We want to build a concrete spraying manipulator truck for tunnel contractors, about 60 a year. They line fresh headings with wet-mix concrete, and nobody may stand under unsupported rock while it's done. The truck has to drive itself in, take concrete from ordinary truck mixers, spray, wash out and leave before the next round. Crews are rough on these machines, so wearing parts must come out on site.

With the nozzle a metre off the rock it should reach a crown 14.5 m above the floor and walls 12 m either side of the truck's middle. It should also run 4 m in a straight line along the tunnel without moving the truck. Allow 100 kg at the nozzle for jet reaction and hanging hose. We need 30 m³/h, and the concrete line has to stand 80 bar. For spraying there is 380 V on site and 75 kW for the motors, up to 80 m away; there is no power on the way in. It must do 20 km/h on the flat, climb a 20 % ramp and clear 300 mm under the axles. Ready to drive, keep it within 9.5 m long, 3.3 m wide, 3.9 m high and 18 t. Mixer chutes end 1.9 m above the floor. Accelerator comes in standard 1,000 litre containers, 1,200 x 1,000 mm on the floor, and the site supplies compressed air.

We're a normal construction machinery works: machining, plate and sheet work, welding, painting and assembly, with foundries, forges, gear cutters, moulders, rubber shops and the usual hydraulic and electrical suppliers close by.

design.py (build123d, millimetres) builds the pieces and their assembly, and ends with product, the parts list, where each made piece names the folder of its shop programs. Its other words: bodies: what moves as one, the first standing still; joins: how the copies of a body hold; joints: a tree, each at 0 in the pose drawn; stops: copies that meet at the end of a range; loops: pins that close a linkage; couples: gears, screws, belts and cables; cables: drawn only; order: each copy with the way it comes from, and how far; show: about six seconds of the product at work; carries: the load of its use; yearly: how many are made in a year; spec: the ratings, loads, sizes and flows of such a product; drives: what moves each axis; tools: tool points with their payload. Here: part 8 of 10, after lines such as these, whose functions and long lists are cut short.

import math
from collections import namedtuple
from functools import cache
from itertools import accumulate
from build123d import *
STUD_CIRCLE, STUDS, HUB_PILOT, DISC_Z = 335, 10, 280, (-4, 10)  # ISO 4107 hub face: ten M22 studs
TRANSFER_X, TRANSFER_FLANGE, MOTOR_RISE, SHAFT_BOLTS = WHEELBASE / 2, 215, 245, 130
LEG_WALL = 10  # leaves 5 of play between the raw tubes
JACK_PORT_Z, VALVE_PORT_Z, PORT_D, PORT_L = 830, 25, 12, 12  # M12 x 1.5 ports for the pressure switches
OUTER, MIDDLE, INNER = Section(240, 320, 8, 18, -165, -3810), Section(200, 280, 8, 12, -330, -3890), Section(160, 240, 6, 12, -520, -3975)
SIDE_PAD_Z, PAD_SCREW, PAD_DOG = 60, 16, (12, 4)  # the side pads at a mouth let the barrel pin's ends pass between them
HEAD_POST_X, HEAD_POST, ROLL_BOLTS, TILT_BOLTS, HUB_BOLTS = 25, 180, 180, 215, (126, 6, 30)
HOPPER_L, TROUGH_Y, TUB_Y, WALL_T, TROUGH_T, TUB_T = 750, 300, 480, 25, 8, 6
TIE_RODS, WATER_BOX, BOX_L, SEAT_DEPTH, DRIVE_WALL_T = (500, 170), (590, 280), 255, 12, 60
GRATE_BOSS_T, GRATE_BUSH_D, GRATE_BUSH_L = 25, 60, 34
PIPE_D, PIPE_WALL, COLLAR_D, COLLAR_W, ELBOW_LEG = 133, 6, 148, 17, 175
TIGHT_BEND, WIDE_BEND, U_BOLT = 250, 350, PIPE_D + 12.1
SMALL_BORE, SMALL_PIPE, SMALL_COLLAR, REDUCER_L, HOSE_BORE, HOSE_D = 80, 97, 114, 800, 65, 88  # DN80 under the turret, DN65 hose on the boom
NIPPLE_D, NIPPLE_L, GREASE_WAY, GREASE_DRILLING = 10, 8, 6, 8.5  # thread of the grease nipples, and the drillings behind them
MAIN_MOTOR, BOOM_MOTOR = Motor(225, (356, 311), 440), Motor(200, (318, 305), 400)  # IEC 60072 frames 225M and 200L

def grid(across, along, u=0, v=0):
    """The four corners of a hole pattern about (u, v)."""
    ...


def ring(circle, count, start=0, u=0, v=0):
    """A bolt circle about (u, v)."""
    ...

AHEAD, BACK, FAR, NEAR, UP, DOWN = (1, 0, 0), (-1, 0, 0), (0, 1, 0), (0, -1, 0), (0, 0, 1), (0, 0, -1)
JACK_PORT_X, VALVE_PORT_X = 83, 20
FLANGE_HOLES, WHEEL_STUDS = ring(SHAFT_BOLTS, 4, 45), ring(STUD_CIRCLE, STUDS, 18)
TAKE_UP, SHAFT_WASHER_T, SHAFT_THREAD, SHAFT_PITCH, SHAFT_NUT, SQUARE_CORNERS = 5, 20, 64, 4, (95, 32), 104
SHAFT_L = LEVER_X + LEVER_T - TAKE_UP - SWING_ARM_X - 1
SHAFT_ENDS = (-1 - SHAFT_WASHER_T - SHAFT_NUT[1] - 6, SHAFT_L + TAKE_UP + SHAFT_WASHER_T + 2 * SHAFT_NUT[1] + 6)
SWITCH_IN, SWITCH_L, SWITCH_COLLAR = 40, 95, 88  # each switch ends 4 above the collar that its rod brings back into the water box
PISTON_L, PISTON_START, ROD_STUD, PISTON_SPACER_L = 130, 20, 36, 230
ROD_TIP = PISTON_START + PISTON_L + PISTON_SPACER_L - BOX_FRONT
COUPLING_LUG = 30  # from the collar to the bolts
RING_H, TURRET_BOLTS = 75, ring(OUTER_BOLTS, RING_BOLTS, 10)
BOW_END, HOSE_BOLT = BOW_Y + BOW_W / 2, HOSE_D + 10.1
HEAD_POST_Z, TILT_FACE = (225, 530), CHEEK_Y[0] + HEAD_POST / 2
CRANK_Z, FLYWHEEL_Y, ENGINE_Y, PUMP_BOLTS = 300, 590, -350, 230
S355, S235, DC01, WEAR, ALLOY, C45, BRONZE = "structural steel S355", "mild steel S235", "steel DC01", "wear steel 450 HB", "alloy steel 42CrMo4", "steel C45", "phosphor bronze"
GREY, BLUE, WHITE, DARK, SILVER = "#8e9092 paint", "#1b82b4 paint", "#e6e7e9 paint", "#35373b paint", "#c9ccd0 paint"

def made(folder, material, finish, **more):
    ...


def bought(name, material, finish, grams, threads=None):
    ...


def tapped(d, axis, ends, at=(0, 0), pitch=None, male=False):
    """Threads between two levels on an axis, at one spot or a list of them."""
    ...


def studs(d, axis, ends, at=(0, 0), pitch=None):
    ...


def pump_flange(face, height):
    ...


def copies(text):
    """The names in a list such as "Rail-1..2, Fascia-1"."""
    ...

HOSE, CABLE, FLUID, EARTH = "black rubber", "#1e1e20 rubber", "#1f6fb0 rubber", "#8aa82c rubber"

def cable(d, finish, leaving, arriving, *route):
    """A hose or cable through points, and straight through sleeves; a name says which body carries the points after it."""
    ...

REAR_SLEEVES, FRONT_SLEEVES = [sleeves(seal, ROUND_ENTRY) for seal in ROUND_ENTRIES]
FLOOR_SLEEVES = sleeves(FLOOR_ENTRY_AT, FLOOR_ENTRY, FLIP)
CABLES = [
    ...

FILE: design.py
    cable(22, CABLE, NEAR, DOWN, "frame", (1785, -1033, 2105), (1784, -1066, 2098), (1781, -1091, 2080), (1776, -1109, 2052), (1768, -1114, 2017), (1763, -1108, 1990),
          (1759, -1095, 1964), (1756, -1080, 1944), (1753, -1065, 1925), (1762, -1033, 1680), (1783, -1008, 1543), FRONT_SLEEVES[0], (1801, -846, 1480),
          (1828, -815, 1471), (1861, -799, 1456), (1886, -793, 1441), (2001, -751, 1239), (2030, -736, 1207), (2060, -720, 1130)),  # Boom motor
    cable(7, CABLE, DOWN, DOWN, "frame", (1855, -935, 2078), (1425, -938, 1946)),  # Branch breaker to power supply
    cable(8, EARTH, AHEAD, DOWN, "frame", (1523, -933, 2068), (1630, -950, 1810), (1640, -910, 1485)),  # Cabinet earth
    cable(8, EARTH, DOWN, BACK, "frame", (1490, -973, 2040), (1510, -1015, 1905), REAR_SLEEVES[1], (1653, -816, 1461), (1673, -809, 1437), (1672, -803, 1404),
          (1642, -800, 1386)),  # Frame earth
    # 24 V
    cable(16, CABLE, NEAR, FAR, "frame", (2850, 650, 840), (2836, 452, 924), (2828, 376, 929), (2723, 295, 1036), (2315, 243, 1171), (2165, 110, 1375),
          (2160, 75, 1485), (2240, -55, 1550), (2278, -271, 1643), (2277, -267, 1683), (2275, -200, 1730)),  # Battery to engine starter
    cable(10, CABLE, NEAR, FAR, "frame", (1430, -1028, 1863), (1440, -1080, 1825), (1460, -1080, 1760), FLOOR_SLEEVES[2], (1740, -885, 1235), (1950, -740, 1320),
          (1995, -635, 1400), (2055, -240, 1385), (2145, -155, 1315), (2400, 280, 1220), (2595, 290, 1020), (2950, 650, 840)),  # Power supply to battery
    cable(8, CABLE, DOWN, DOWN, "frame", (1582, -948, 1833), (1582, -938, 1728)),  # Safety relay to controller
    cable(5, CABLE, UP, UP, "frame", (1559, -958, 1933), (1595, -958, 2058)),  # Safety relay to starter
    cable(5, CABLE, UP, UP, "frame", (1581, -958, 1933), (1745, -958, 2058)),  # Safety relay to starter
    cable(6, CABLE, NEAR, FAR, "frame", (1601, -978, 1673), (1800, -963, 1673)),  # Controller to receiver
    cable(10, CABLE, NEAR, FAR, "frame", (1470, -1028, 1863), (1674, -983, 1690)),  # Supply to fuses
    cable(8, CABLE, UP, DOWN, "frame", (1660, -950, 1723), (1640, -965, 1775), (1520, -950, 1780), (1475, -938, 1728)),  # Fuses to controller
    cable(8, CABLE, UP, BACK, "frame", (1700, -950, 1723), (1672, -965, 1825), (1592, -965, 1860)),  # Fuses to safety relay
    cable(5, CABLE, NEAR, FAR, "frame", (1628, -978, 1673), (1660, -1015, 1675), (1685, -983, 1673)),  # Controller to lamp relay
    cable(5, CABLE, NEAR, FAR, "frame", (1802, -928, 1922), (1696, -983, 1690)),  # Board to vibrator relay
    cable(6, CABLE, AHEAD, AHEAD, "frame", (1592, -933, 1900), (1676, -919, 1900)),  # Safety relay to board
    cable(8, CABLE, UP, UP, "frame", (1615, -933, 1728), (1712, -919, 1839)),  # Controller to board
    cable(8, CABLE, UP, UP, "frame", (1627, -948, 1728), (1630, -955, 1755), (1780, -919, 1839)),  # Controller to board
    cable(7, CABLE, NEAR, FAR, "frame", (1714, -928, 1922), REAR_SLEEVES[2], (1450, -615, 1455), (1450, -40, 1480), (1510, 560, 1540), (1520, 780, 1570),
          (1510, 935, 1632)),  # Pump forward
    cable(7, CABLE, NEAR, NEAR, "frame", (1732, -928, 1922), FRONT_SLEEVES[1], (1860, -320, 1465), (1790, 100, 1480), (1737, 524, 1498), (1580, 863, 1674),
          (1489, 1095, 1734), (1496, 1202, 1668), (1510, 1165, 1632)),  # Pump reverse
    cable(8, CABLE, NEAR, BACK, "frame", (1469, -978, 1691), (1484, -1046, 1653), (1645, -1119, 1485), FLOOR_SLEEVES[17], (1672, -1120, 1310), (1855, -911, 1228),
          (1992, -703, 1400), (1997, -559, 1449), (1997, -98, 1397), (1923, 430, 1473), (1846, 798, 1519), (1842, 1019, 1573), (1785, 1050, 1570)),  # Manifold terminal box
    cable(5, CABLE, NEAR, FAR, "frame", (1772, 995, 1590), (1730, 915, 1600), (1630, 905, 1625), (1600, 935, 1632)),  # S-tube to the near cylinder
    cable(5, CABLE, FAR, NEAR, "frame", (1772, 1105, 1590), (1730, 1195, 1600), (1630, 1195, 1625), (1600, 1165, 1632)),  # S-tube to the far cylinder
    cable(5, CABLE, NEAR, FAR, "frame", (1752, 995, 1595), (1745, 928, 1618), (1702, 913, 1636), (1690, 935, 1632)),  # Agitator forward
    cable(5, CABLE, FAR, NEAR, "frame", (1752, 1105, 1595), (1745, 1173, 1618), (1702, 1187, 1637), (1690, 1165, 1632)),  # Agitator reverse
    cable(7, CABLE, NEAR, AHEAD, "frame", (1766, -928, 1922), (1780, -970, 1880), (1790, -970, 1845), FRONT_SLEEVES[2], (1908, -798, 1406), (2075, -985, 1295),
          (2175, -1085, 1300), (2210, -1090, 1300)),  # Accumulator dump
    cable(7, CABLE, NEAR, DOWN, "frame", (1784, -928, 1922), FLOOR_SLEEVES[10], (1855, -1130, 1072)),  # Air valve
    cable(8, CABLE, NEAR, NEAR, "frame", (1674, -983, 1656), FRONT_SLEEVES[4], (1985, -223, 1380), (1981, -210, 1374), (1950, -150, 1360), (1670, 140, 1220),
          (1620, 180, 1180), (840, 290, 1160), (-530, 290, 1140), (-900, 285, 1140), (-1100, 305, 1145), (-1315, 422, 1028), (-1466, 501, 1069), (-1560, 545, 1150),
          (-1701, 520, 1330), (-2000, 510, 1400), (-2160, 525, 1470), "grate", (-2120, 525, 1640), (-1950, 440, 1700), (-1760, 260, 1790), (-1704, 145, 1814)),  # Vibrator
    cable(7, CABLE, NEAR, (0.0, 1.0, 0.0), "frame", (1562, -1018, 1895), FRONT_SLEEVES[5], (1935, -365, 1425), (1970, 190, 1420), (2030, 460, 1440), (2255, 725, 1320),
          (2520, 765, 1255), (3320, 930, 1245), (3875, 930, 1300), (4150, 945, 1290), (4250, 980, 1785), (4215, 950, 2130), (4195, 905, 2175), (4180, 855, 2220),
          (4200, 966, 2384)),  # Desk stop button
    cable(7, CABLE, NEAR, UP, "frame", (1578, -1018, 1871), FLOOR_SLEEVES[4], (1230, -495, 920), (1105, 25, 1070), (1130, 155, 1025), (1080, 290, 940), (790, 610, 960),
          (660, 800, 1090), (410, 1050, 1300), (260, 1230, 1440), (280, 1300, 1480), (373, 1328, 1616)),  # Rail stop button
    cable(7, CABLE, DOWN, (0.0, 0.0, 1.0), "frame", (390, 1345, 1616), (415, 1265, 1240), (320, 1070, 1400), (360, 525, 1435), (285, -15, 1435), (-105, -425, 1435),
          (-610, -705, 1710), (-622, -925, 2116)),  # Stand stop button
    cable(7, CABLE, (0.0, 1.0, 0.0), (-0.25, 0.0, 0.97), "frame", (-622, -891, 2150), (-580, -700, 1675), (-495, -760, 1430), (-540, -580, 1440), (-950, -50, 1400),
          (-1100, 250, 1390), (-1220, 520, 1355), (-1450, 540, 1335), (-1750, 510, 1330), (-2155, 540, 1310), (-2280, 505, 1310), (-2285, 400, 1433)),  # Hopper stop button
    cable(7, CABLE, NEAR, (-0.98, 0.0, 0.18), "frame", (1578, -1018, 1895), (1571, -1137, 1818), FLOOR_SLEEVES[18], (1482, -1144, 1291), (1065, -859, 1263),
          (526, -794, 1231), (4, -759, 1246), (-446, -699, 1369), (-478, -675, 1407), (-615, -472, 1402), (-1001, -1, 1400), (-1180, 220, 1450), (-1280, 295, 1640),
          (-1351, 300, 1684)),  # Grate switch
    cable(7, CABLE, NEAR, UP, "frame", (1535, -978, 1691), (1530, -1078, 1628), FLOOR_SLEEVES[19], (1511, -1151, 1303), (1052, -838, 1252), (531, -798, 1256),
          (3, -749, 1237), (-422, -714, 1370), (-415, -642, 1415), (-420, -400, 1418), (-400, 0, 1425), (-340, 110, 1470), (-290, 138, 1640), (-205, 140, 2100),
          (-130, 125, 2500), (-90, 70, 2650), (-86, 60, 2715)),  # Boom rest switch
    cable(7, CABLE, DOWN, BACK, "frame", (1430, -928, 1618), (1458, -989, 1544), (1541, -1160, 1483), FLOOR_SLEEVES[20], (1547, -1155, 1318), (1057, -880, 1258),
          (883, -829, 1218), (525, -805, 1268), (1, -773, 1244), (-543, -938, 1317), (-739, -1091, 1320), (-822, -1144, 1320)),  # Near jack switch
    cable(7, CABLE, DOWN, BACK, "frame", (1550, -928, 1618), (1560, -999, 1536), (1576, -1152, 1459), FLOOR_SLEEVES[21], (1526, -955, 1204), (1439, -511, 927),
          (1219, 290, 930), (920, 559, 974), (664, 612, 1045), (80, 573, 1011), (-298, 556, 975), (-602, 740, 1179), (-720, 1060, 1315), (-822, 1144, 1320)),  # Far jack switch
    cable(7, CABLE, DOWN, (-0.04, -0.98, 0.2), "frame", (1580, -928, 1618), (1589, -1002, 1536), (1607, -1148, 1460), FLOOR_SLEEVES[22], (1612, -1155, 1310),
          (1975, -1047, 1208), (2092, -951, 1205), (2586, -480, 915), (2674, -468, 897), (3060, -330, 915), (3250, -215, 965), (3706, -300, 1031), (4248, -320, 1032),
          (4708, -219, 1048), (4906, -252, 1041), (4990, -290, 950), (5010, -420, 905), (5070, -780, 790), (5146, -1003, 695)),  # Near leg switch
    cable(7, CABLE, DOWN, (-0.04, 0.98, 0.2), "frame", (1610, -928, 1618), (1620, -1000, 1540), (1638, -1150, 1460), FLOOR_SLEEVES[23], (1642, -1155, 1310),
          (1884, -1081, 1227), (2098, -942, 1213), (2556, -496, 922), (2688, -462, 908), (3046, -341, 881), (3263, -224, 959), (3710, -179, 1023), (4130, 200, 1090),
          (4672, 286, 1094), (4700, 260, 1080), (4918, 262, 1024), (4990, 290, 950), (5010, 420, 905), (5070, 780, 790), (5146, 1003, 695)),  # Far leg switch
    cable(8, CABLE, NEAR, (-0.91, 0, -0.41), "frame", (1502, -978, 1691), (1530, -1070, 1650), (1650, -1155, 1480), FLOOR_SLEEVES[24], (1672, -1155, 1310),
          (1854, -937, 1228), (2015, -700, 1401), (2018, -156, 1425), (2020, -100, 1430), (2034, 442, 1426), (2060, 680, 1399), (2582, 774, 1217), (3123, 885, 1262),
          (3363, 928, 1235), (3900, 964, 1318), (4150, 976, 1307), (4257, 1027, 1404), (4261, 1043, 1801), (4212, 1058, 2140), (4201, 1109, 2190), (4174, 1140, 2269),
          (4185, 1147, 2353), (4168, 1163, 2371), (4127, 1175, 2362)),  # Dash panel
    cable(16, CABLE, NEAR, AHEAD, "frame", (1420, -978, 1655), (1424, -1042, 1619), (1456, -1041, 1495), FLOOR_SLEEVES[1], (1517, -1018, 1338), (1534, -1001, 1315),
          (1556, -978, 1306), (1572, -963, 1308), (1583, -952, 1312), (1610, -925, 1320), (1790, -745, 1220), (2200, -575, 955), (2660, -295, 970), (3220, -285, 1020),
          (3970, -280, 1140), (4380, -250, 1140), (4560, -160, 1160), (4650, -140, 1260), (4660, -140, 1400), "turret", (4690, -90, 1640), (4700, -100, 1710),
          (4780, -110, 2290), (5130, -160, 2520), (5240, -168, 2510)),  # Boom valves
    cable(7, CABLE, UP, AHEAD, "turret", (4933, -162, 1670), (4975, -200, 1900), (4995, -200, 2280), (5000, -155, 2435), (5042, -136, 2472), (5240, -144, 2480)),  # Near slew limit switch
    cable(7, CABLE, UP, AHEAD, "turret", (4933, 162, 1670), (4975, 200, 1900), (4995, 200, 2280), (5000, 155, 2435), (5042, 136, 2472), (5240, 144, 2480)),  # Far slew limit switch
    cable(8, CABLE, NEAR, AHEAD, "frame", (1696, -983, 1656), FLOOR_SLEEVES[9], (2090, -940, 1215), (2440, -580, 975), (2680, -465, 910), (3165, -275, 1025),
          (3720, -280, 1095), (4380, -264, 1140), (4630, -160, 1195), "turret", (4705, -105, 1740), (4785, -140, 2290), (5300, -168, 2650)),  # Work lamps
    cable(7, CABLE, NEAR, (0.05, 0, -1.0), "frame", (1453, -978, 1655), FLOOR_SLEEVES[5], (1250, -695, 1160), (1185, -535, 940), (1040, -195, 1045), (145, -150, 1050),
          (-197, -125, 1059)),  # Near stroke switch
    cable(7, CABLE, NEAR, (0.05, 0, -1.0), "frame", (1486, -978, 1655), FLOOR_SLEEVES[6], (1180, -545, 935), (980, -345, 935), (980, -230, 1020), (990, -205, 1040),
          (991, -179, 1064), (970, -160, 1080), (510, -170, 1080), (340, -140, 1080), (150, -10, 1080), (-197, 125, 1059)),  # Far stroke switch
    cable(7, CABLE, NEAR, DOWN, "frame", (1519, -978, 1655), REAR_SLEEVES[3], (1400, -350, 1515), (1465, 140, 1715), (1635, 320, 1815), (1640, 325, 1780)),  # Main pump control
    cable(7, CABLE, NEAR, DOWN, "frame", (1436, -978, 1673), (1475, -1015, 1640), (1505, -1000, 1620), FRONT_SLEEVES[7], (1915, -680, 1440), (2140, -180, 1440),
          (2260, 275, 1720), (2450, 395, 1840), (2460, 400, 1805)),  # Travel pump control
    cable(8, CABLE, NEAR, DOWN, "frame", (1469, -978, 1673), FRONT_SLEEVES[8], (1940, -720, 1365), (2210, -520, 950), (2335, 0, 880)),  # Travel motor and gear shift
    cable(7, CABLE, NEAR, DOWN, "frame", (1502, -978, 1673), FRONT_SLEEVES[9], (1990, -390, 1435), (2155, 135, 1435), (2695, 750, 1500), (2775, 845, 1565),
          (2800, 880, 1520)),  # Brake valve
    cable(7, CABLE, NEAR, AHEAD, "frame", (1552, -978, 1655), FRONT_SLEEVES[3], (2125, -650, 1775), (2320, -350, 1960)),  # Engine
    cable(7, CABLE, NEAR, AHEAD, "frame", (1562, -1018, 1871), FRONT_SLEEVES[6], (2110, -590, 1785), (2320, -300, 1960)),  # Engine's fuel stop valve
    cable(7, CABLE, NEAR, DOWN, "frame", (1585, -978, 1655), FLOOR_SLEEVES[13], (1430, -1215, 825)),  # Flow meter
    cable(6, CABLE, NEAR, DOWN, "frame", (1568, -978, 1673), FLOOR_SLEEVES[14], (1480, -940, 966)),  # Dosing pump's speed sensor
    cable(10, CABLE, NEAR, UP, "frame", (1535, -978, 1673), FLOOR_SLEEVES[3], (1548, -798, 1229), (1537, -788, 1158), (1475, -708, 1110), (1460, -690, 1150)),  # Dosing and wash sections
    cable(7, CABLE, NEAR, AHEAD, "frame", (1618, -978, 1655), REAR_SLEEVES[4], (1405, -325, 1465), (1445, 60, 1480), (1465, 270, 1480), (1780, 605, 1500),
          (2065, 890, 1750), (2165, 1170, 1830)),  # Cooler fan
    cable(7, CABLE, NEAR, DOWN, "frame", (1420, -978, 1691), REAR_SLEEVES[5], (1385, -325, 1445), (1500, -45, 1430), (1530, -55, 1420), (1590, -40, 1420),
          (1770, 220, 1500), (1790, 540, 1550), (1920, 760, 1700), (1940, 810, 1840), (1950, 900, 1810)),  # Filter switch
    cable(7, CABLE, NEAR, BACK, "frame", (1453, -978, 1691), FLOOR_SLEEVES[11], (1050, -860, 1210), (740, -820, 1230), (520, -780, 1270), (-100, -760, 1270),
          (-460, -720, 1370), (-490, -710, 1390), (-910, -660, 1450), (-965, -630, 1480)),  # Grease pump
    cable(7, CABLE, NEAR, BACK, "frame", (1436, -978, 1691), FLOOR_SLEEVES[15], (1440, -500, 930), (1230, 300, 935), (930, 565, 980), (735, 610, 1180),
          (415, 1045, 1255), (265, 1075, 1465), (160, 1035, 1710), (120, 1130, 1930)),  # Reel's temperature switch
    cable(7, CABLE, NEAR, UP, "frame", (1486, -978, 1691), (1465, -1025, 1575), REAR_SLEEVES[6], (1950, -885, 1955), (1990, -1005, 2135), (2205, -1065, 2300),
          (2460, -1050, 2290), (2990, -1105, 2496)),  # Beacon
    cable(7, CABLE, DOWN, UP, "frame", (1460, -928, 1618), (1465, -947, 1549), REAR_SLEEVES[7], (1700, -780, 1460), (2000, -370, 1470), (2490, 50, 1410),
          (2810, 190, 1420), (3070, 310, 1500), (3070, 620, 1530), (3150, 830, 1610), (3250, 950, 1710), (3258, 1150, 1750)),  # Horn
    cable(6, CABLE, DOWN, BACK, "frame", (1490, -928, 1618), (1500, -935, 1575), (1513, -943, 1536), REAR_SLEEVES[9], (1750, -770, 1445), (1905, -255, 1450),
          (2035, 555, 1440), (2185, 740, 1315), (2580, 785, 1225), (3360, 945, 1245), (3915, 950, 1315), (4190, 965, 1315), (4340, 930, 1800), (4365, 870, 1785),
          (4355, 845, 1765), (4325, 833, 1755)),  # Travel pedal
    cable(7, CABLE, NEAR, AHEAD, "frame", (1519, -978, 1691), FLOOR_SLEEVES[16], (2115, -995, 1240), (2540, -980, 1240), (2770, -1000, 1330), (3160, -1020, 1260),
          (3750, -1040, 1330), (4360, -1040, 1310), (4630, -1040, 1260), (4900, -1110, 1350), (4975, -1115, 1488)),  # Near head lamp
    cable(7, CABLE, BACK, AHEAD, "frame", (5020, -1115, 1410), (4980, -1090, 1410), (5070, -970, 1420), (5180, -680, 1420), (5230, -520, 1410), (5240, -360, 1400),
          (5240, -160, 1400), (5240, 550, 1400), (5220, 780, 1410), (5050, 990, 1420), (5020, 1010, 1420), (4940, 1100, 1470), (4975, 1115, 1488)),  # Far head lamp
    cable(7, CABLE, NEAR, (-1.0, 0, -0.05), "frame", (1552, -978, 1691), FLOOR_SLEEVES[7], (1105, -905, 1215), (810, -730, 1105), (560, -595, 965), (220, -600, 935),
          (-175, -510, 895), (-485, -270, 995), (-900, -265, 1020), (-985, -265, 1020), (-1150, -400, 1050), (-1379, -548, 1062), (-1547, -560, 1031),
          (-2477, -536, 1037)),  # Near tail lamp
    cable(7, CABLE, NEAR, (-1.0, 0, -0.05), "frame", (1585, -978, 1691), FLOOR_SLEEVES[8], (1310, -725, 1125), (1215, -540, 940), (1025, -145, 1065), (380, -70, 1075),
          (0, 95, 1090), (-560, 230, 1015), (-1117, 367, 1010), (-1194, 453, 1056), (-1398, 554, 1029), (-1661, 555, 1018), (-2104, 555, 1026), (-2477, 536, 1037)),  # Far tail lamp
    cable(6, CABLE, NEAR, NEAR, "frame", (1707, -983, 1673), (1664, -1059, 1609), (1543, -1117, 1472), FLOOR_SLEEVES[12], (1120, -1105, 1000), (947, -1109, 840)),  # Remote charger
    cable(6, CABLE, NEAR, DOWN, "frame", (1618, -978, 1691), (1540, -1020, 1605), REAR_SLEEVES[8], (1395, -630, 1525), (1325, 80, 1525), (1295, 225, 1520),
          (1200, 320, 1750), (1190, 670, 1805), (1025, 880, 1800)),  # Fuel level
]

# Bought units of several parts
JACK_UNIT = "outrigger cylinder 140/130 x 620, front flange, with lock valve, 210 bar"
LEG_CYLINDER_UNIT = "hydraulic cylinder 80/50 x 430, eyes for 40 mm pins, both ports in the foot, 210 bar"
RIGID_AXLE_UNIT = "planetary drive axle 17:1 with wet service and spring parking brakes, 12 t"
STEERING_AXLE_UNIT = "planetary steering drive axle 17:1 with trunnion blocks, tie rod and cylinder 80/45, 12 t"
WHEEL_UNIT = "wheel 12.00-20 lug tyre on an 8.5-20 lock-ring rim, 10 holes on 335"
TRANSFER_BOX_UNIT = "two-speed transfer gearbox 1.4:1 and 3.6:1 with 24 V shift and variable axial piston motor 110 cm3, 400 bar"
SHIFT_CYLINDER_UNIT = "hydraulic cylinder 63/36 x 176, cushioned at both ends, greased eyes for 60 mm pins, 200 bar"
AGITATOR_MOTOR_UNIT = "orbital oil motor 315 cm3, 600 N m at 140 bar, long shaft 50 x 155"
DRIVE_CYLINDER_UNIT = "hydraulic cylinder 100/63 x 1000, front flange, rod end M36, 315 bar"
SLEWING_RING_UNIT = "four-point ball slewing ring, external gear m10 z88, sealed, 260 kN m"
SLEW_DRIVE_UNIT = "slew drive: orbital motor 100 cm3, spring brake 400 N m, planetary gearbox 30:1, pinion m10 z17"
SWIVEL_UNIT = "concrete swivel joint DN80 to DN65 with thrust bearing, seal, hose tail and bracket, 85 bar"
LIFT_CYLINDER_UNIT = "hydraulic cylinder 160/90 x 620, greased eyes for 70 mm pins, with counterbalance valve, 250 bar"
FOLD_CYLINDER_UNIT = "hydraulic cylinder 140/80 x 472, greased eyes for 70 mm pins, with counterbalance valve, 280 bar"
TELESCOPE_UNIT = "two-stage double-acting telescopic cylinder 105/75/56, 2 x 2500, with double counterbalance valve, 210 bar"
ROLL_ACTUATOR_UNIT = "helical rotary actuator, 360 deg, 2600 N m at 210 bar, with holding valves"
TILT_ACTUATOR_UNIT = "helical rotary actuator, 240 deg, 1500 N m at 210 bar, with holding valves"
BRUSH_MOTOR_UNIT = "orbital oil motor 80 cm3, 160 N m at 140 bar, with flow control block"
BALL_JOINT_UNIT = "stainless spherical plain bearing GE20"
HINGE_UNIT = "weld-on stop hinge 120 x 50, opens to 90 deg"
GAS_SPRING_UNIT = "door gas strut 10/22 x 200, 485 between eyes, 900 N"
CONTAINER_UNIT = "intermediate bulk container 1000 l on a bolt-down steel pallet"
CABLE_REEL_UNIT = "cable reel with oil motor, slip rings and drum temperature switch, 100 m of 4 x 70 mm2, 380 V"
STEERING_UNIT = "orbital steering unit 200 cm3 with column"

product = {
    "name": "Concrete spraying manipulator truck",
    "yearly": 60,
    "pieces": {
        "Rail": made("rail", S355, DARK),
        "Cross member": made("cross_member", S355, DARK),
        "Outrigger beam": made("outrigger_beam", S355, DARK),
        "Outrigger box": made("outrigger_box", S355, GREY),
        "Outrigger flange": made("outrigger_flange", S355, DARK),
        "Outrigger gusset": made("outrigger_gusset", S355, DARK),
        "Bearer": made("bearer", S355, GREY),
        "Bearer cap": made("bearer_cap", S355, GREY),
        "Rail cap": made("rail_cap", S355, GREY),
        "Bolting pad": made("bolting_pad", S355, DARK),
        "Axle hanger": made("axle_hanger", S355, DARK),
        "Axle stop": made("axle_stop", S355, DARK),
        "Pump saddle": made("pump_saddle", S355, DARK),
        "Deck bracket": made("deck_bracket", S355, DARK),
        "Edge beam": made("edge_beam", S355, GREY),
        "Edge beam cap": made("edge_beam_cap", S355, GREY),
        "Fascia": made("fascia", S235, GREY),
        "Bulkhead": made("bulkhead", S355, DARK),
        "Nose rib": made("nose_rib", S355, DARK),
        "Leg beam": made("leg_beam", S355, GREY),
        "Pedestal bearer": made("pedestal_bearer", S355, DARK),
        "Front plate": made("front_plate", S235, DARK),
        "Fender": made("fender", S235, GREY),
        "Mudguard": made("mudguard", S235, DARK),
        "Rear deck": made("rear_deck", S355, GREY),
        "Deck hatch": made("deck_hatch", S235, GREY),
        "Engine deck": made("engine_deck", S355, GREY),
        "Front deck": made("front_deck", S355, GREY),
        "Grommet": bought("push-in grommet for a 130 mm hole", "rubber EPDM", "black rubber", 50),
        "Lamp grommet": bought("push-in grommet for a 30 mm hole", "rubber EPDM", "black rubber", 10),
        "Wide edge trim": bought("push-in edge trim, 960 long, joined to a ring", "rubber EPDM", "black rubber", 120),
        "Long edge trim": bought("push-in edge trim, 1420 long, joined to a ring", "rubber EPDM", "black rubber", 175),
        "Pedestal drum": made("pedestal_drum", S355, DARK),
        "Pedestal top": made("pedestal_top", S355, GREY),
        "Gearbox plate": made("gearbox_plate", S355, DARK),
        "Gearbox seat": made("gearbox_seat", S355, GREY),
        "Shelf post": made("shelf_post", S235, DARK),
        "Shelf": made("shelf", S355, DARK),
        "Shelf rail": made("shelf_rail", S355, GREY),
        "Shelf rail cap": made("shelf_rail_cap", S355, GREY),
        "Step": made("step", S235, DARK),
        "Motor skid": made("motor_skid", S355, GREY),
        "Pipe bracket": made("pipe_bracket", S235, GREY),
        "Rear jack barrel": bought(JACK_UNIT, "steel", DARK, 62000, tapped(PORT_D, "x", (JACK_PORT_X, JACK_PORT_X - PORT_L), (0, JACK_PORT_Z), 1.5)),
        "Rear jack ram": bought(JACK_UNIT, "steel", "#3c3c3c paint", 62000, tapped(20, "z", (0, 40))),
        "Rear foot": made("rear_foot", S355, DARK),
        "Leg box": made("leg_box", S355, "#a9acb0 paint"),
        "Lock valve": bought("double pilot-operated check valve for a leg cylinder, 210 bar, stud M20", "steel", "#17324a paint", 2200,
            studs(20, "z", (0, -LEG_WALL)) + tapped(PORT_D, "x", (VALVE_PORT_X, VALVE_PORT_X - PORT_L), (0, VALVE_PORT_Z), 1.5)),
        "Pressure switch": bought("hydraulic pressure switch 24 V, closes at 15 bar, bears 400 bar, M12 x 1.5, IP67", "steel", "zinc steel", 110, studs(PORT_D, "z", (0, 2 - PORT_L), pitch=1.5)),
        "Leg box cap": made("leg_box_cap", S355, "#a9acb0 paint"),
        "Near leg": made("near_leg", S355, GREY),
        "Far leg": made("far_leg", S355, GREY),
        "Front foot": made("front_foot", S355, DARK),
        "Leg cylinder barrel": bought(LEG_CYLINDER_UNIT, "steel", DARK, 17000),
        "Leg cylinder rod": bought(LEG_CYLINDER_UNIT, "steel", "chrome", 21000),
        "Leg box pin": made("leg_box_pin", ALLOY, "zinc steel"),
        "Leg pin": made("leg_pin", ALLOY, "zinc steel"),
        "End washer": made("end_washer", S355, "zinc steel"),
        "Rear axle housing": bought(RIGID_AXLE_UNIT, "cast iron", DARK, 360000),
        "Rear axle pinion": bought(RIGID_AXLE_UNIT, "steel", "blackened steel", 14000, tapped(12, "z", (0, -18), FLANGE_HOLES)),
        "Rear hub": bought(RIGID_AXLE_UNIT, "cast iron", "#3a3a3c paint", 105000, studs(22, "z", (DISC_Z[0], 42), WHEEL_STUDS, 1.5)),
        "Front axle housing": bought(STEERING_AXLE_UNIT, "cast iron", DARK, 310000),
        "Front half shaft": bought(STEERING_AXLE_UNIT, "steel", "steel", 14000),
        "Front axle pinion": bought(STEERING_AXLE_UNIT, "steel", "blackened steel", 14000, tapped(12, "z", (0, -18), FLANGE_HOLES)),
        "Trunnion block": bought(STEERING_AXLE_UNIT, "cast iron", DARK, 26000),
        "Near knuckle": bought(STEERING_AXLE_UNIT, "cast iron", DARK, 28000),
        "Far knuckle": bought(STEERING_AXLE_UNIT, "cast iron", DARK, 34000),
        "Front hub": bought(STEERING_AXLE_UNIT, "cast iron", "#3a3a3c paint", 90000, studs(22, "z", (DISC_Z[0], 42), WHEEL_STUDS, 1.5)),
        "Tie rod": bought(STEERING_AXLE_UNIT, "steel", DARK, 14000),
        "Steering cylinder barrel": bought(STEERING_AXLE_UNIT, "steel", DARK, 9000),
        "Steering cylinder rod": bought(STEERING_AXLE_UNIT, "steel", "chrome", 7000),
        "Tyre": bought(WHEEL_UNIT, "rubber", "#38342f rubber", 88000),
        "Rim": bought(WHEEL_UNIT, "steel", "#e9a11b paint", 56000),
        "Wheel nut": bought("flanged wheel nut M22 x 1.5, class 10", "steel", "zinc steel", 160, tapped(22, "z", (0, 27), pitch=1.5)),
        "Transfer box case": bought(TRANSFER_BOX_UNIT, "cast iron", "#4a1712 paint", 135000),
        "Transfer box shaft": bought(TRANSFER_BOX_UNIT, "steel", "blackened steel", 22000, [t for s in (-1, 1) for t in tapped(12, "z", (s * TRANSFER_FLANGE, s * (TRANSFER_FLANGE - 18)), FLANGE_HOLES)]),
        "Travel motor case": bought(TRANSFER_BOX_UNIT, "cast iron", DARK, 44000),
        "Travel motor shaft": bought(TRANSFER_BOX_UNIT, "steel", "steel", 14000),
        "Propeller shaft": bought("propeller shaft with two universal joints, 1375 long, 5 kN m", "steel", "black paint", 36000),
        "Hopper front wall": made("hopper_front_wall", S355, GREY, threads=tapped(24, "z", (WALL_T, 0), grid(*TIE_RODS))),
        "Hopper rear wall": made("hopper_rear_wall", S355, GREY),
        "Trough side": made("trough_side", S355, "#77787c paint"),
        "Belly": made("belly", S355, "#77787c paint"),
        "Tub floor": made("tub_floor", S355, "#77787c paint"),
        "Tub side": made("tub_side", S355, GREY),
        "Tub back": made("tub_back", S355, GREY),
        "Splash plate": made("splash_plate", S355, GREY),
        "Agitator pad": made("agitator_pad", S355, GREY),
        "Drain ring": made("drain_ring", S355, DARK),
        "Drain door": made("drain_door", S355, DARK),
        "Hopper lug": made("hopper_lug", S355, GREY),
        "Grate": made("grate", S355, GREY),
        "Grate bar": made("grate_bar", S355, GREY),
        "Carrier tube": made("carrier_tube", S355, GREY),
        "Grate boss": made("grate_boss", S355, GREY),
        "Grate bush": bought("flanged rubber-metal bush 60 x 34 with steel sleeves, M20 inside, 40 Shore, 100 N/mm", "steel", "black rubber", 280, tapped(20, "z", (0, GRATE_BUSH_L))),
        "Safety switch": bought("inductive safety switch M18 x 1, 8 mm, 24 V, two channels, PL d, IP69K, with lock nut", "brass", "nickel", 90, studs(18, "z", (0, -29), pitch=1)),
        "Shift guard": made("shift_guard", S235, GREY),
        "Vibrator": bought("electric vibrator 24 V 180 W, 2 kN at 3000 rpm", "aluminium", "#77787c paint", 9000),
        "Tail arm": made("tail_arm", S355, GREY),
        "Tail arm cap": made("tail_arm_cap", S355, GREY),
        "Tail lamp": bought("LED tail lamp 24 V 4 W, M10 stud", "plastic", "#3a0f0c plastic", 400, studs(10, "z", (0, -10))),
        "Outlet stay": made("outlet_stay", S355, GREY),
        "Shift beam": made("shift_beam", S355, GREY),
        "Shift stud": made("shift_stud", S355, GREY),
        "Wear plate": made("wear_plate", WEAR, "steel"),
        "Cutting ring": made("cutting_ring", WEAR, "steel"),
        "Rubber spring": made("rubber_spring", "rubber NR", "black rubber"),
        "Inlet ring": made("inlet_ring", S355, "#77787c paint"),
        "S-tube": made("s_tube", "cast steel", "#77787c paint"),
        "Outlet journal": made("outlet_journal", S355, "chrome"),
        "Swing arm": made("swing_arm", S355, "#77787c paint"),
        "Swing shaft": made("swing_shaft", ALLOY, "steel", threads=studs(SHAFT_THREAD, "z", (SHAFT_ENDS[0], -2 * SHAFT_PITCH), pitch=SHAFT_PITCH)
            + studs(SHAFT_THREAD, "z", (SHAFT_ENDS[1], SHAFT_L + 2 * SHAFT_PITCH), pitch=SHAFT_PITCH)),
        "Shaft nut": bought("thin hexagon nut ISO 8675, M64 x 4, class 05", "steel", "zinc steel", 1150, tapped(SHAFT_THREAD, "z", (0, SHAFT_NUT[1]), pitch=SHAFT_PITCH)),
        "Seal housing": made("seal_housing", S355, GREY),
        "Agitator seal": bought("grout lip seal 50 x 66 x 10, polyurethane", "polyurethane rubber", "blue", 14),
        "Shaft washer": made("shaft_washer", S355, "zinc steel"),
        "Swing bearing housing": made("swing_bearing_housing", S355, GREY),
        "Swing bush": made("swing_bush", BRONZE, "bronze"),
        "Shift lever": made("shift_lever", ALLOY, GREY),
        "Lever pin": made("lever_pin", ALLOY, "zinc steel"),
        "Grease nipple": bought("grease nipple DIN 71412, M10, with adapter for a lubrication line", "steel", "zinc steel", 10, studs(NIPPLE_D, "z", (0, 2 - NIPPLE_L))),
        "Blanking plug": bought("socket plug DIN 906, M10", "steel", "zinc steel", 4, studs(NIPPLE_D, "z", (0, -NIPPLE_L))),
        "Shift cylinder barrel": bought(SHIFT_CYLINDER_UNIT, "steel", DARK, 4800),
        "Shift cylinder rod": bought(SHIFT_CYLINDER_UNIT, "steel", "chrome", 3400),
        "Outlet housing": made("outlet_housing", S355, GREY),
        "Outlet bush": made("outlet_bush", BRONZE, "bronze"),
        "Swing seal": bought("grout lip seal 110 x 126 x 10, polyurethane", "polyurethane rubber", "blue", 25),
        "Outlet seal": bought("grout lip seal 166 x 182 x 11, polyurethane", "polyurethane rubber", "blue", 45),
        "Agitator shaft": made("agitator_shaft", C45, "steel"),
        "Paddle hub": made("paddle_hub", S355, "#77787c paint"),
        "Paddle": made("paddle", S355, "#77787c paint"),
        "Agitator motor case": bought(AGITATOR_MOTOR_UNIT, "cast iron", "black paint", 17000),
        "Agitator motor shaft": bought(AGITATOR_MOTOR_UNIT, "steel", "steel", 5000),
        "Agitator bearing": bought("sealed flange bearing for a 50 mm shaft, with end cap", "cast iron", GREY, 6500),
        "Delivery cylinder": bought("concrete pump delivery cylinder DN180 x 1180 with collar, bore honed H8 and hard-chromed", "steel", DARK, 64000),
        "Water box rear wall": made("water_box_rear_wall", S355, GREY),
        "Water box front wall": made("water_box_front_wall", S355, GREY),
        "Water box tray": made("water_box_tray", S235, GREY),
        "Water box stay": made("water_box_stay", S355, GREY),
        "Drain plug": bought("hexagon drain plug M16 with sealing ring", "steel", "zinc steel", 35, studs(16, "z", (0, -10))),
        "Water box lid": made("water_box_lid", S235, GREY),
        "Stroke switch": bought("inductive proximity switch M18 x 1, 8 mm, 24 V, PNP, IP68, with lock nut", "brass", "nickel", 90, studs(18, "z", (0, -SWITCH_L), pitch=1)),
        "Delivery piston": bought("concrete pump piston DN180, polyurethane on a steel core", "polyurethane", "#c8501e plastic", 11000, tapped(ROD_STUD, "z", (PISTON_L, 75))),
        "Piston spacer": bought("concrete pump piston spacer 63 x 230, M36 stud and socket, with switching collar", "steel", "zinc steel", 6000,
                                studs(ROD_STUD, "z", (0, -48)) + tapped(ROD_STUD, "z", (PISTON_SPACER_L, PISTON_SPACER_L - 55))),
        "Drive cylinder barrel": bought(DRIVE_CYLINDER_UNIT, "steel", DARK, 46000),
        "Drive cylinder rod": bought(DRIVE_CYLINDER_UNIT, "steel", "chrome", 40000, studs(ROD_STUD, "z", (ROD_TIP, ROD_TIP - 48))),
        "Outlet pipe": made("outlet_pipe", S355, SILVER),
        "Outlet bend": made("outlet_bend", S355, SILVER),
        "Deck bend": made("deck_bend", S355, SILVER),
        "Rear side pipe": made("rear_side_pipe", S355, SILVER),
        "Short side pipe": made("short_side_pipe", S355, SILVER),
        "Long side pipe": made("long_side_pipe", S355, SILVER),
        "Front bend": made("front_bend", S355, SILVER),
        "Pipe collar": made("pipe_collar", S355, SILVER),
        "Reducer": bought("weld-on concrete pipe reducer DN125 to DN80 x 800, with 114 collar", "steel", SILVER, 15000),
        "Pipe elbow": bought("cast concrete pipe elbow DN80, 90 deg, R140, with 114 collars", "steel", SILVER, 6500),
        "Coupling half": bought("half shell of a bolted concrete pipe coupling DN125, with its gasket", "steel", SILVER, 1900, tapped(12, "x", (1.5, 20), (-COLLAR_D / 2 - COUPLING_LUG, 0))),
        "Small coupling half": bought("half shell of a bolted concrete pipe coupling DN80, with its gasket", "steel", SILVER, 1500, tapped(12, "x", (1.5, 20), (-SMALL_COLLAR / 2 - COUPLING_LUG, 0))),
        "U-bolt": bought("U-bolt M12 for 133 pipe, DIN 3570", "steel", "zinc steel", 380, studs(12, "z", (-55, -95), ring(U_BOLT, 2))),
        "Slewing ring inner": bought(SLEWING_RING_UNIT, "steel", "#2c2d30 paint", 84000),
        "Slewing ring gear": bought(SLEWING_RING_UNIT, "steel", "#2c2d30 paint", 118000, tapped(20, "z", (0, -42), TURRET_BOLTS)),
        "Slew gearbox case": bought(SLEW_DRIVE_UNIT, "cast iron", DARK, 66000),
        "Slew motor case": bought(SLEW_DRIVE_UNIT, "cast iron", DARK, 9000),
        "Slew motor shaft": bought(SLEW_DRIVE_UNIT, "steel", "steel", 5000),
        "Slew pinion": bought(SLEW_DRIVE_UNIT, "steel", "blackened steel", 24000),
        "Turret base": made("turret_base", S355, BLUE),
        "Slew dog": made("slew_dog", S355, BLUE),
        "Turret side": made("turret_side", S355, BLUE),
        "Shoulder ring": made("shoulder_ring", S355, BLUE),
        "Turret rib": made("turret_rib", S355, BLUE),
        "Turret front": made("turret_front", S355, BLUE),
        "Turret web": made("turret_web", S355, "#123a52 paint"),
        "Lift lug": made("lift_lug", S355, BLUE),
        "Skirt": made("skirt", S235, BLUE),
        "Standoff": made("standoff", S355, BLUE),
        "Base cover": made("base_cover", S235, BLUE),
        "Valve shelf": made("valve_shelf", S355, BLUE),
        "Shelf gusset": made("shelf_gusset", S355, "#123a7a paint"),
        "Valve cover": made("valve_cover", S235, BLUE),
        "Valve cover side": made("valve_cover_side", S235, BLUE),
        "Boom valve bank": bought("proportional valve bank, 8 sections, 24 V, 120 l/min, 280 bar", "cast iron", DARK, 38000),
        "Line filter": bought("pressure filter 10 um, 315 bar, with clogging switch", "steel", "#123a52 paint", 7000),
        "Swivel neck": bought(SWIVEL_UNIT, "steel", SILVER, 9000),
        "Swivel body": bought(SWIVEL_UNIT, "steel", SILVER, 10000),

        "Shoulder pin": made("shoulder_pin", ALLOY, BLUE),
        "Elbow pin": made("elbow_pin", ALLOY, "chrome"),
        "Rod pin": made("rod_pin", ALLOY, "chrome"),
        "Lift foot pin": made("lift_foot_pin", ALLOY, BLUE),
        "Fold foot pin": made("fold_foot_pin", ALLOY, "chrome"),
        "Keeper": made("keeper", S355, BLUE),
        "Pivot bush": made("pivot_bush", BRONZE, "bronze"),
        "Lift cylinder barrel": bought(LIFT_CYLINDER_UNIT, "steel", "#232325 paint", 72000),
        "Lift cylinder rod": bought(LIFT_CYLINDER_UNIT, "steel", "#232325 paint", 74000),
        "Fold cylinder barrel": bought(FOLD_CYLINDER_UNIT, "steel", "#232325 paint", 62000),
        "Fold cylinder rod": bought(FOLD_CYLINDER_UNIT, "steel", "#232325 paint", 58000),
        "Arm web": made("arm_web", S355, BLUE),
        "Root cheek": made("root_cheek", S355, BLUE),
        "Nose cheek": made("nose_cheek", S355, BLUE),
        "Arm top": made("arm_top", S355, BLUE),
        "Arm bottom": made("arm_bottom", S355, BLUE),
        "Arm diaphragm": made("arm_diaphragm", S355, BLUE),
        "Shoulder boss": made("shoulder_boss", S355, BLUE),
        "Arm sleeve": made("arm_sleeve", "fabric", "#55524d fabric"),
        "Sleeve flap": made("sleeve_flap", "fabric", "#55524d fabric"),
        "Sleeve belly": made("sleeve_belly", "fabric", "#55524d fabric"),
        "Sleeve hoop": made("sleeve_hoop", S235, BLUE),
        "Lamp post": made("lamp_post", S355, BLUE),
        "Lamp hood": made("lamp_hood", S235, BLUE),
        "Work lamp": bought("LED work lamp 24 V 48 W, IP67", "aluminium", "black paint", 1100, tapped(10, "z", (0, -20))),
        "Outer box half": made("outer_box_half", S355, "#15648f paint"),
        "Middle box half": made("middle_box_half", S355, "#15648f paint"),
        "Inner box half": made("inner_box_half", S355, "#15648f paint"),
        "Wear pad": made("wear_pad", "PA6", "#e8e2cf plastic"),
        "Mouth pad": made("mouth_pad", "PA6", "#e8e2cf plastic"),
        "Pad screw": bought("socket set screw with dog point, M16, with locking patch", "steel", "zinc steel", 12, studs(PAD_SCREW, "z", (0, OUTER.wall))),
        "Pin boss": made("pin_boss", S355, "#15648f paint"),
        "Hose arm": made("hose_arm", S355, "#15648f paint"),
        "Hose bow": made("hose_bow", S355, "#15648f paint"),
        "Hose U-bolt": bought("U-bolt M10 for 88 pipe", "steel", "zinc steel", 170, studs(10, "z", (-30, -HOSE_D / 2 - 20), ring(HOSE_BOLT, 2, 90))),
        "Hose clamp": bought("block clamp for three hoses of 52, 42 and 24, with weld plate and bolts", "steel", "zinc steel", 1500),
        "Mouth plate": made("mouth_plate", S355, "#15648f paint"),
        "Lug plate": made("lug_plate", S355, "#15648f paint"),
        "Forearm cheek": made("forearm_cheek", S355, BLUE),
        "Carrier ring": made("carrier_ring", S355, BLUE),
        "Holding valve": bought("double counterbalance valve, 60 l/min, 280 bar", "steel", "#d6b27c paint", 3200),
        "Bush carrier": made("bush_carrier", ALLOY, "steel"),
        "Hose portal half": made("hose_portal_half", S235, BLUE),
        "Fold lug": made("fold_lug", S355, "#15648f paint"),
        "Hose clamp plate": made("hose_clamp_plate", S355, "#15648f paint"),
        "Guard": made("guard", S235, "#4f93c0 paint"),
        "Hose saddle": made("hose_saddle", S235, "#9aa3ab paint"),
        "Tip plate": made("tip_plate", S355, "#15648f paint"),
        "Telescope rod": bought(TELESCOPE_UNIT, "steel", "chrome", 38000),
        "Telescope stage": bought(TELESCOPE_UNIT, "steel", "chrome", 62000),
        "Telescope barrel": bought(TELESCOPE_UNIT, "steel", "black paint", 84000),
        "Root pin": made("root_pin", ALLOY, "zinc steel"),
        "Stage pin": made("stage_pin", ALLOY, "steel"),
        "Roll actuator case": bought(ROLL_ACTUATOR_UNIT, "steel", "#2b2927 paint", 42000),
        "Roll actuator shaft": bought(ROLL_ACTUATOR_UNIT, "steel", BLUE, 32000),
        "Head post": made("head_post", S355, BLUE),
        "Roll flange": made("roll_flange", S355, BLUE),
        "Tilt bracket": made("tilt_bracket", S355, BLUE),
        "Hose loop": made("hose_loop", S235, DARK),
        "Tilt actuator case": bought(TILT_ACTUATOR_UNIT, "steel", "#4b4d55 paint", 30000),
        "Tilt actuator shaft": bought(TILT_ACTUATOR_UNIT, "steel", "#4b4d55 paint", 22000, tapped(12, "z", (TILT_FACE, TILT_FACE + 21.8), ring(*HUB_BOLTS))),
        "Inner cheek": made("inner_cheek", S355, "#5a5d66 paint"),
        "Outer cheek": made("outer_cheek", S355, "#5a5d66 paint"),
        "Motor plate": made("motor_plate", S355, "#5a5d66 paint"),
        "Brush motor case": bought(BRUSH_MOTOR_UNIT, "cast iron", "#2d2e33 paint", 15000),
        "Brush motor shaft": bought(BRUSH_MOTOR_UNIT, "steel", "steel", 1600),
        "Eccentric": made("eccentric", ALLOY, "blackened steel"),
        "Tail ball": bought(BALL_JOINT_UNIT, "stainless steel", "steel", 30),
        "Tail ball seat": bought(BALL_JOINT_UNIT, "stainless steel", "steel", 35),
        "Cardan post": made("cardan_post", ALLOY, "blackened steel"),
        "Cardan bush": made("cardan_bush", BRONZE, "bronze"),
        "Crank bearing plate": made("crank_bearing_plate", S355, "#5a5d66 paint"),
        "Crank bush": made("crank_bush", BRONZE, "bronze"),
        "Cardan pin": made("cardan_pin", ALLOY, "zinc steel"),
        "Yaw sleeve": made("yaw_sleeve", S355, "#123a7a paint"),
        "Yaw bush": made("yaw_bush", BRONZE, "bronze"),
        "Carrier bridge": made("carrier_bridge", S355, "#123a7a paint"),
        "Carrier hanger": made("carrier_hanger", S355, "#123a7a paint"),
        "Carrier tail": made("carrier_tail", S355, "#123a7a paint"),
        "Carrier pipe": made("carrier_pipe", S355, "#1567a0 paint"),
        "Inlet collar": made("inlet_collar", S355, "#1567a0 paint"),
        "Mixing body": made("mixing_body", S355, "#9fb7c9 paint"),
        "Nozzle ring": made("nozzle_ring", S355, "#9fb7c9 paint"),
        "Injector ring": made("injector_ring", ALLOY, "steel"),
        "Accelerator inlet": bought("stainless hose tail M24 x 1.5 with check valve", "stainless steel", "steel", 190, studs(24, "z", (0, -14), pitch=1.5)),
        "Air inlet": bought("stainless hose tail M36 x 1.5, 29 bore", "stainless steel", "steel", 230, studs(36, "z", (0, -14), pitch=1.5)),
        "Nozzle": bought("polyurethane shotcrete nozzle DN80 to 50", "polyurethane", "#eaa628 plastic", 2900),
        "Hood wall": made("hood_wall", DC01, WHITE),
        "Hood front wall": made("hood_front_wall", DC01, WHITE),
        "Door stile": made("door_stile", S235, WHITE),
        "Door rail": made("door_rail", S235, WHITE),
        "Hood roof": made("hood_roof", DC01, WHITE),
        "Hood post": made("hood_post", S235, WHITE),
        "Hood rail": made("hood_rail", S235, WHITE),
        "Cabinet door": made("cabinet_door", DC01, WHITE),
        "Louvred door": made("louvred_door", DC01, WHITE),
        "Hood sill": made("hood_sill", DC01, WHITE),
        "Hinge leaf": bought(HINGE_UNIT, "steel", WHITE, 160),
        "Hinge flap": bought(HINGE_UNIT, "steel", WHITE, 130),
        "Gas spring tube": bought(GAS_SPRING_UNIT, "steel", "black paint", 158),
        "Gas spring rod": bought(GAS_SPRING_UNIT, "steel", "chrome", 115),
        "Strut lug": made("strut_lug", S235, WHITE),
        "Shoulder screw": bought("shoulder screw ISO 7379, 8 x 12, M6", "steel", "blackened steel", 13, studs(6, "z", (0, -11))),
        "Door latch": bought("recessed paddle latch, snap-in, 100 x 90 cut-out", "stainless steel", "#a7a59f paint", 420),
        "Beacon": bought("LED beacon, amber, 24 V 18 W, M10 stud", "plastic", "#e08a12 plastic", 500, studs(10, "z", (0, -14))),
        "Near side rail": made("near_side_rail", S235, "#a0a1a3 paint"),
        "Far side rail": made("far_side_rail", S235, "#a0a1a3 paint"),
        "Tote cage": bought(CONTAINER_UNIT, "galvanised steel", "#b9b8b6 paint", 44000),
        "Tote bottle": bought(CONTAINER_UNIT, "HDPE", "#dcd9d4 plastic", 15000),
        "Rest foot": made("rest_foot", S355, BLUE),
        "Rest post": made("rest_post", S355, "#1791c6 paint"),
        "Rest saddle": made("rest_saddle", S355, BLUE),
        "Rest ear": made("rest_ear", S355, BLUE),
        "Rest pad": made("rest_pad", "rubber EPDM", "black rubber"),
        "Reel stand": bought(CABLE_REEL_UNIT, "steel", "#15527c paint", 85000),
        "Reel drum": bought(CABLE_REEL_UNIT, "steel", "#15527c paint", 90000),
        "Reel cable": bought(CABLE_REEL_UNIT, "rubber", "black rubber", 430000),
        "Valve stand half": made("valve_stand_half", S235, "#88898b paint"),
        "Valve stand face": made("valve_stand_face", S235, "#88898b paint"),
        "Outrigger valve": bought("lever valve bank, 5 sections, 60 l/min, on a column", "cast iron", "#232325 paint", 23000),
        "Grease pump": bought("central grease pump 24 V 40 W, 4 l, with distributor", "aluminium", "#b4b6ba paint", 9000),
        "Fuel tank": bought("diesel tank 200 l with level sender", "steel", DARK, 52000),
        "Water tank shell": made("water_tank_shell", S235, "#d9dadd paint"),
        "Water tank end": made("water_tank_end", S235, "#d9dadd paint"),
        "Water tank floor": made("water_tank_floor", S235, "#d9dadd paint"),
        "Filler cap": bought("bayonet filler cap with breather, for an 80 mm hole", "plastic", "black plastic", 200),
        "Oil tank shell": made("oil_tank_shell", S235, DARK),
        "Dip tube": made("dip_tube", S235, DARK),
        "Water spigot": made("water_spigot", S235, "#d9dadd paint"),
        "Oil tank end": made("oil_tank_end", S235, DARK),
        "Oil tank head": made("oil_tank_head", S235, DARK),
        "Oil tank baffle": made("oil_tank_baffle", S235, "steel"),
        "Cleaning cover": made("cleaning_cover", S235, DARK),
        "Cleaning cover gasket": made("cleaning_cover_gasket", "rubber NBR", "black rubber"),
        "Sight glass": bought("oil sight glass M20", "brass", "brass", 60, studs(20, "z", (0, -10))),
        "Oil tank floor": made("oil_tank_floor", S235, DARK),
        "Cab floor": made("cab_floor", S235, GREY),
        "Footboard": made("footboard", S235, GREY),
        "Dash bar": made("dash_bar", S235, "#77797d paint"),
        "Seat box": made("seat_box", S235, GREY),
        "Seat": bought("suspension seat with head rest and folding arm rests", "vinyl", "#222220 plastic", 34000),
        "Console side": made("console_side", S235, "#b4b5b7 paint"),
        "Console front": made("console_front", S235, "#b4b5b7 paint"),
        "Column plate": made("column_plate", S235, "#b4b5b7 paint"),
        "Steering unit": bought(STEERING_UNIT, "cast iron", "#232325 paint", 4300),
        "Steering wheel": bought(STEERING_UNIT, "plastic", "black plastic", 1900),
        "Travel pedal": bought("rocking travel pedal 24 V, with neutral switch", "aluminium", "#232325 paint", 1800),
        "Brake pedal": bought("dual-circuit power brake valve with pedal", "cast iron", "#232325 paint", 4700),
        "Front cab post": made("front_cab_post", S235, "#77797d paint"),
        "Rear cab post": made("rear_cab_post", S235, "#77797d paint"),
        "Canopy": made("canopy", S235, WHITE),
        "Head lamp": bought("LED head lamp 24 V 30 W", "aluminium", "#77797d paint", 1500),
        "Emergency stop": bought("emergency stop station 68 x 68, 40 mm head, 2 NC, M10 back nut", "abs", "#e3c019 plastic", 140, tapped(10, "z", (0, 20))),
        "Signal horn": bought("horn 24 V 40 W", "steel", "black paint", 700, tapped(10, "z", (0, 20))),
        "Dash panel": bought("dash panel 24 V on CAN, IP65, with key switch, parking brake knob, gear, lamp and beacon switches, horn button and display", "plastic", "#26282b plastic", 900),
        "Diesel engine": bought("six-cylinder turbo diesel 125 kW at 2200 rpm, 24 V, with fuel stop valve, fan, air filter, silencer and four captive rubber mounts of 600 N/mm, 3.5 kN", "cast iron", "#2e3338 paint", 620000, pump_flange(FLYWHEEL_Y, CRANK_Z)),
        "Travel pump": bought("closed-loop axial piston pump 90 cm3, 400 bar, 24 V control, with gear pumps 25 + 16 cm3, SAE D", "cast iron", "black paint", 84000),
        "Main pump": bought("variable axial piston pump 160 cm3, 320 bar, electric control, SAE D", "cast iron", "black paint", 90000),
        "Boom pump": bought("load-sensing piston pump 56 cm3, 280 bar, limited to 22 kW, with gear pump 16 cm3, 140 bar, SAE D", "cast iron", "black paint", 34000),
        "Main motor": bought("IEC 225M motor 45 kW, 380 V, 85 A, 1475 rpm, with bell housing and coupling", "cast iron", "#1c4d7a paint", 345000, pump_flange(MAIN_MOTOR[2], MAIN_MOTOR[0])),
        "Boom motor": bought("IEC 200L motor 30 kW, 380 V, 57 A, 1470 rpm, with bell housing and coupling", "cast iron", "#2a2c30 paint", 265000, pump_flange(BOOM_MOTOR[2], BOOM_MOTOR[0])),
        "Radiator": bought("engine radiator with charge air cooler, 110 kW", "aluminium", "#18181a paint", 75000),
        "Oil cooler": bought("air blast oil cooler 25 kW with 24 V 240 W fan", "aluminium", "#18181a paint", 38000),
        "Pump manifold": bought("concrete pump control block, 350 bar, with relief valves, that for the pistons sealed at 259 bar, terminal box and three 24 V double-solenoid valves for pistons, S-tube and agitator", "cast iron", "#d0d1d4 paint", 88000),
        "Return filter": bought("return line filter 400 l/min with clogging gauge and temperature switch", "aluminium", "#d0d1d4 paint", 12000),
        "Accumulator": bought("bladder accumulator 10 l, 330 bar, with dump valve and cradle", "steel", "#232325 paint", 42000),
        "Auxiliary valve block": bought("valve block with two supply check valves, proportional dosing section and wash section, 24 V, 280 bar", "cast iron", "#232325 paint", 24000),
        "Brake valve": bought("parking brake valve 3/2, 24 V, vents without current", "cast iron", "#232325 paint", 3200),
        "Junction box": bought("steel terminal box with main isolator, 380 V 160 A, IP65", "steel", "#3b3b3c paint", 16000),
        "Remote locker": bought("steel locker with radio remote control and charger 24 V", "steel", WHITE, 9000),
        "Dosing pump": bought("peristaltic dosing pump 1000 l/h, 16 bar, with oil motor and speed sensor", "cast iron", "#2f2a29 paint", 74000),
        "Dosing valve": bought("stainless flow meter DN25 with two ball valves, 24 V pulse output, 16 bar", "stainless steel", "#c9c5c0 paint", 6000),
        "Air regulator": bought("air regulator block DN50 with 24 V shut-off valve, gauge and pressure switch, 10 bar", "cast iron", "#15508a paint", 24300),
        "Water pump": bought("wash water pump 50 l/min, 70 bar, with oil motor and belt guard", "cast iron", "#15609a paint", 46000),
        "Water strainer": bought("stainless water strainer DN40 on a bracket", "stainless steel", "#a9a9a7 paint", 7000),
        "Air receiver": bought("air receiver 40 l, 10 bar, upright, with safety valve and a claw coupling for site air", "steel", "#232325 paint", 26000),
        "Battery box": bought("battery box with two 12 V 120 Ah batteries, isolator, and a 50 A fuse for the 24 V rail", "plastic", "#1d1d1f plastic", 78000),
        "Cabinet cover": made("cabinet_cover", DC01, "#c9cbc8 paint"),
        "Cabinet shell": made("cabinet_shell", DC01, "#c9cbc8 paint"),
        "Mounting plate": made("mounting_plate", S235, "#c9cbc8 paint"),
        "Cover frame": made("cover_frame", S235, "#c9cbc8 paint"),
        "Cabinet gasket": made("cabinet_gasket", "foam", "black rubber"),
        "Round entry seal": bought("push-in cable entry plate IP65 for a 130 mm hole, 10 sleeves", "rubber EPDM", "black rubber", 140),
        "Floor entry seal": bought("push-in cable entry plate IP65 for a 310 x 210 hole, 25 sleeves", "rubber EPDM", "black rubber", 650),
        "Earth lug": bought("ring terminal M10 for 25 mm2", "copper", "tin", 14),
        "Cabinet top": made("cabinet_top", DC01, "#c9cbc8 paint"),
        "Cabinet floor": made("cabinet_floor", DC01, "#c9cbc8 paint"),
        "Main breaker": bought("circuit breaker 160 A with earth leakage and phase relay, 380 V", "plastic", "#3d3f42 plastic", 2200),
        "Motor starter": bought("soft starter with contactor and overload relay, 45 kW, 380 V, 24 V coil", "plastic", "#3d3f42 plastic", 2600),
        "Branch breaker": bought("three-pole circuit breaker 6 A, 380 V, 50 kA, with feed terminals for 70 mm2", "plastic", "#3d3f42 plastic", 400),
        "Power supply": bought("power supply 380 V to 24 V, 40 A", "aluminium", "#b9bbbd paint", 1700),
        "Relay block": bought("fuse and relay block 24 V 60 A: seven fused ways of 20, 15, 15, 7.5, 7.5, 5 and 3 A, and two relays", "plastic", "#3d3f42 plastic", 380),
        "Controller": bought("PLC 24 V with 32 proportional outputs of 2 A and CAN", "plastic", "#51606b plastic", 900),
        "Safety relay": bought("two-channel safety relay 24 V with two circuits", "plastic", "#e3c019 plastic", 300),
        "Radio receiver": bought("radio remote receiver 24 V, CAN, 100 m, with outside aerial", "plastic", "#d9731c plastic", 800),
        "Valve driver board": made("valve_driver_board", "FR4", "green plastic"),
        "Board spacer": bought("spacer sleeve 3.2 x 6 x 10", "nylon", "white plastic", 0.3),
        "Bolt M16x45": {"bought": "ISO4017 M16x45"},
        "Bolt M12x25": {"bought": "ISO4017 M12x25"},
        "Bolt M20x45": {"bought": "ISO4017 M20x45"},
        "Dowel 12x80": {"bought": "ISO2338 12x80"},
        "Bolt M12x35": {"bought": "ISO4017 M12x35"},
        "Tie bar M24x1540": {"bought": "ROD M24x1540"},
        "O-ring 186x3": {"bought": "ORING 186x3"},
        "Nut M24": {"bought": "ISO4032 M24"},
        "Bolt M10x20": {"bought": "ISO4017 M10x20"},
        "Nut M12": {"bought": "ISO4032 M12"},
        "Nut M10": {"bought": "ISO4032 M10"},
        "Pan screw M5x16": {"bought": "ISO7045 M5x16"},
        "Pan screw M3x16": {"bought": "ISO7045 M3x16"},
        "Bolt M16x110": {"bought": "ISO4017 M16x110"},
        "Bolt M20x100": {"bought": "ISO4017 M20x100"},
        "Bolt M20x55": {"bought": "ISO4017 M20x55"},
        "Dowel 20x45": {"bought": "ISO2338 20x45"},
        "Dowel 8x60": {"bought": "ISO2338 8x60"},
    },
    "bodies": {
        "frame": copies("Rail-1..2"),
        "near jack": copies("Rear jack ram-1, Rear foot-1, Bolt M20x45-1"),
        "far jack": copies("Rear jack ram-2, Rear foot-2, Bolt M20x45-2"),
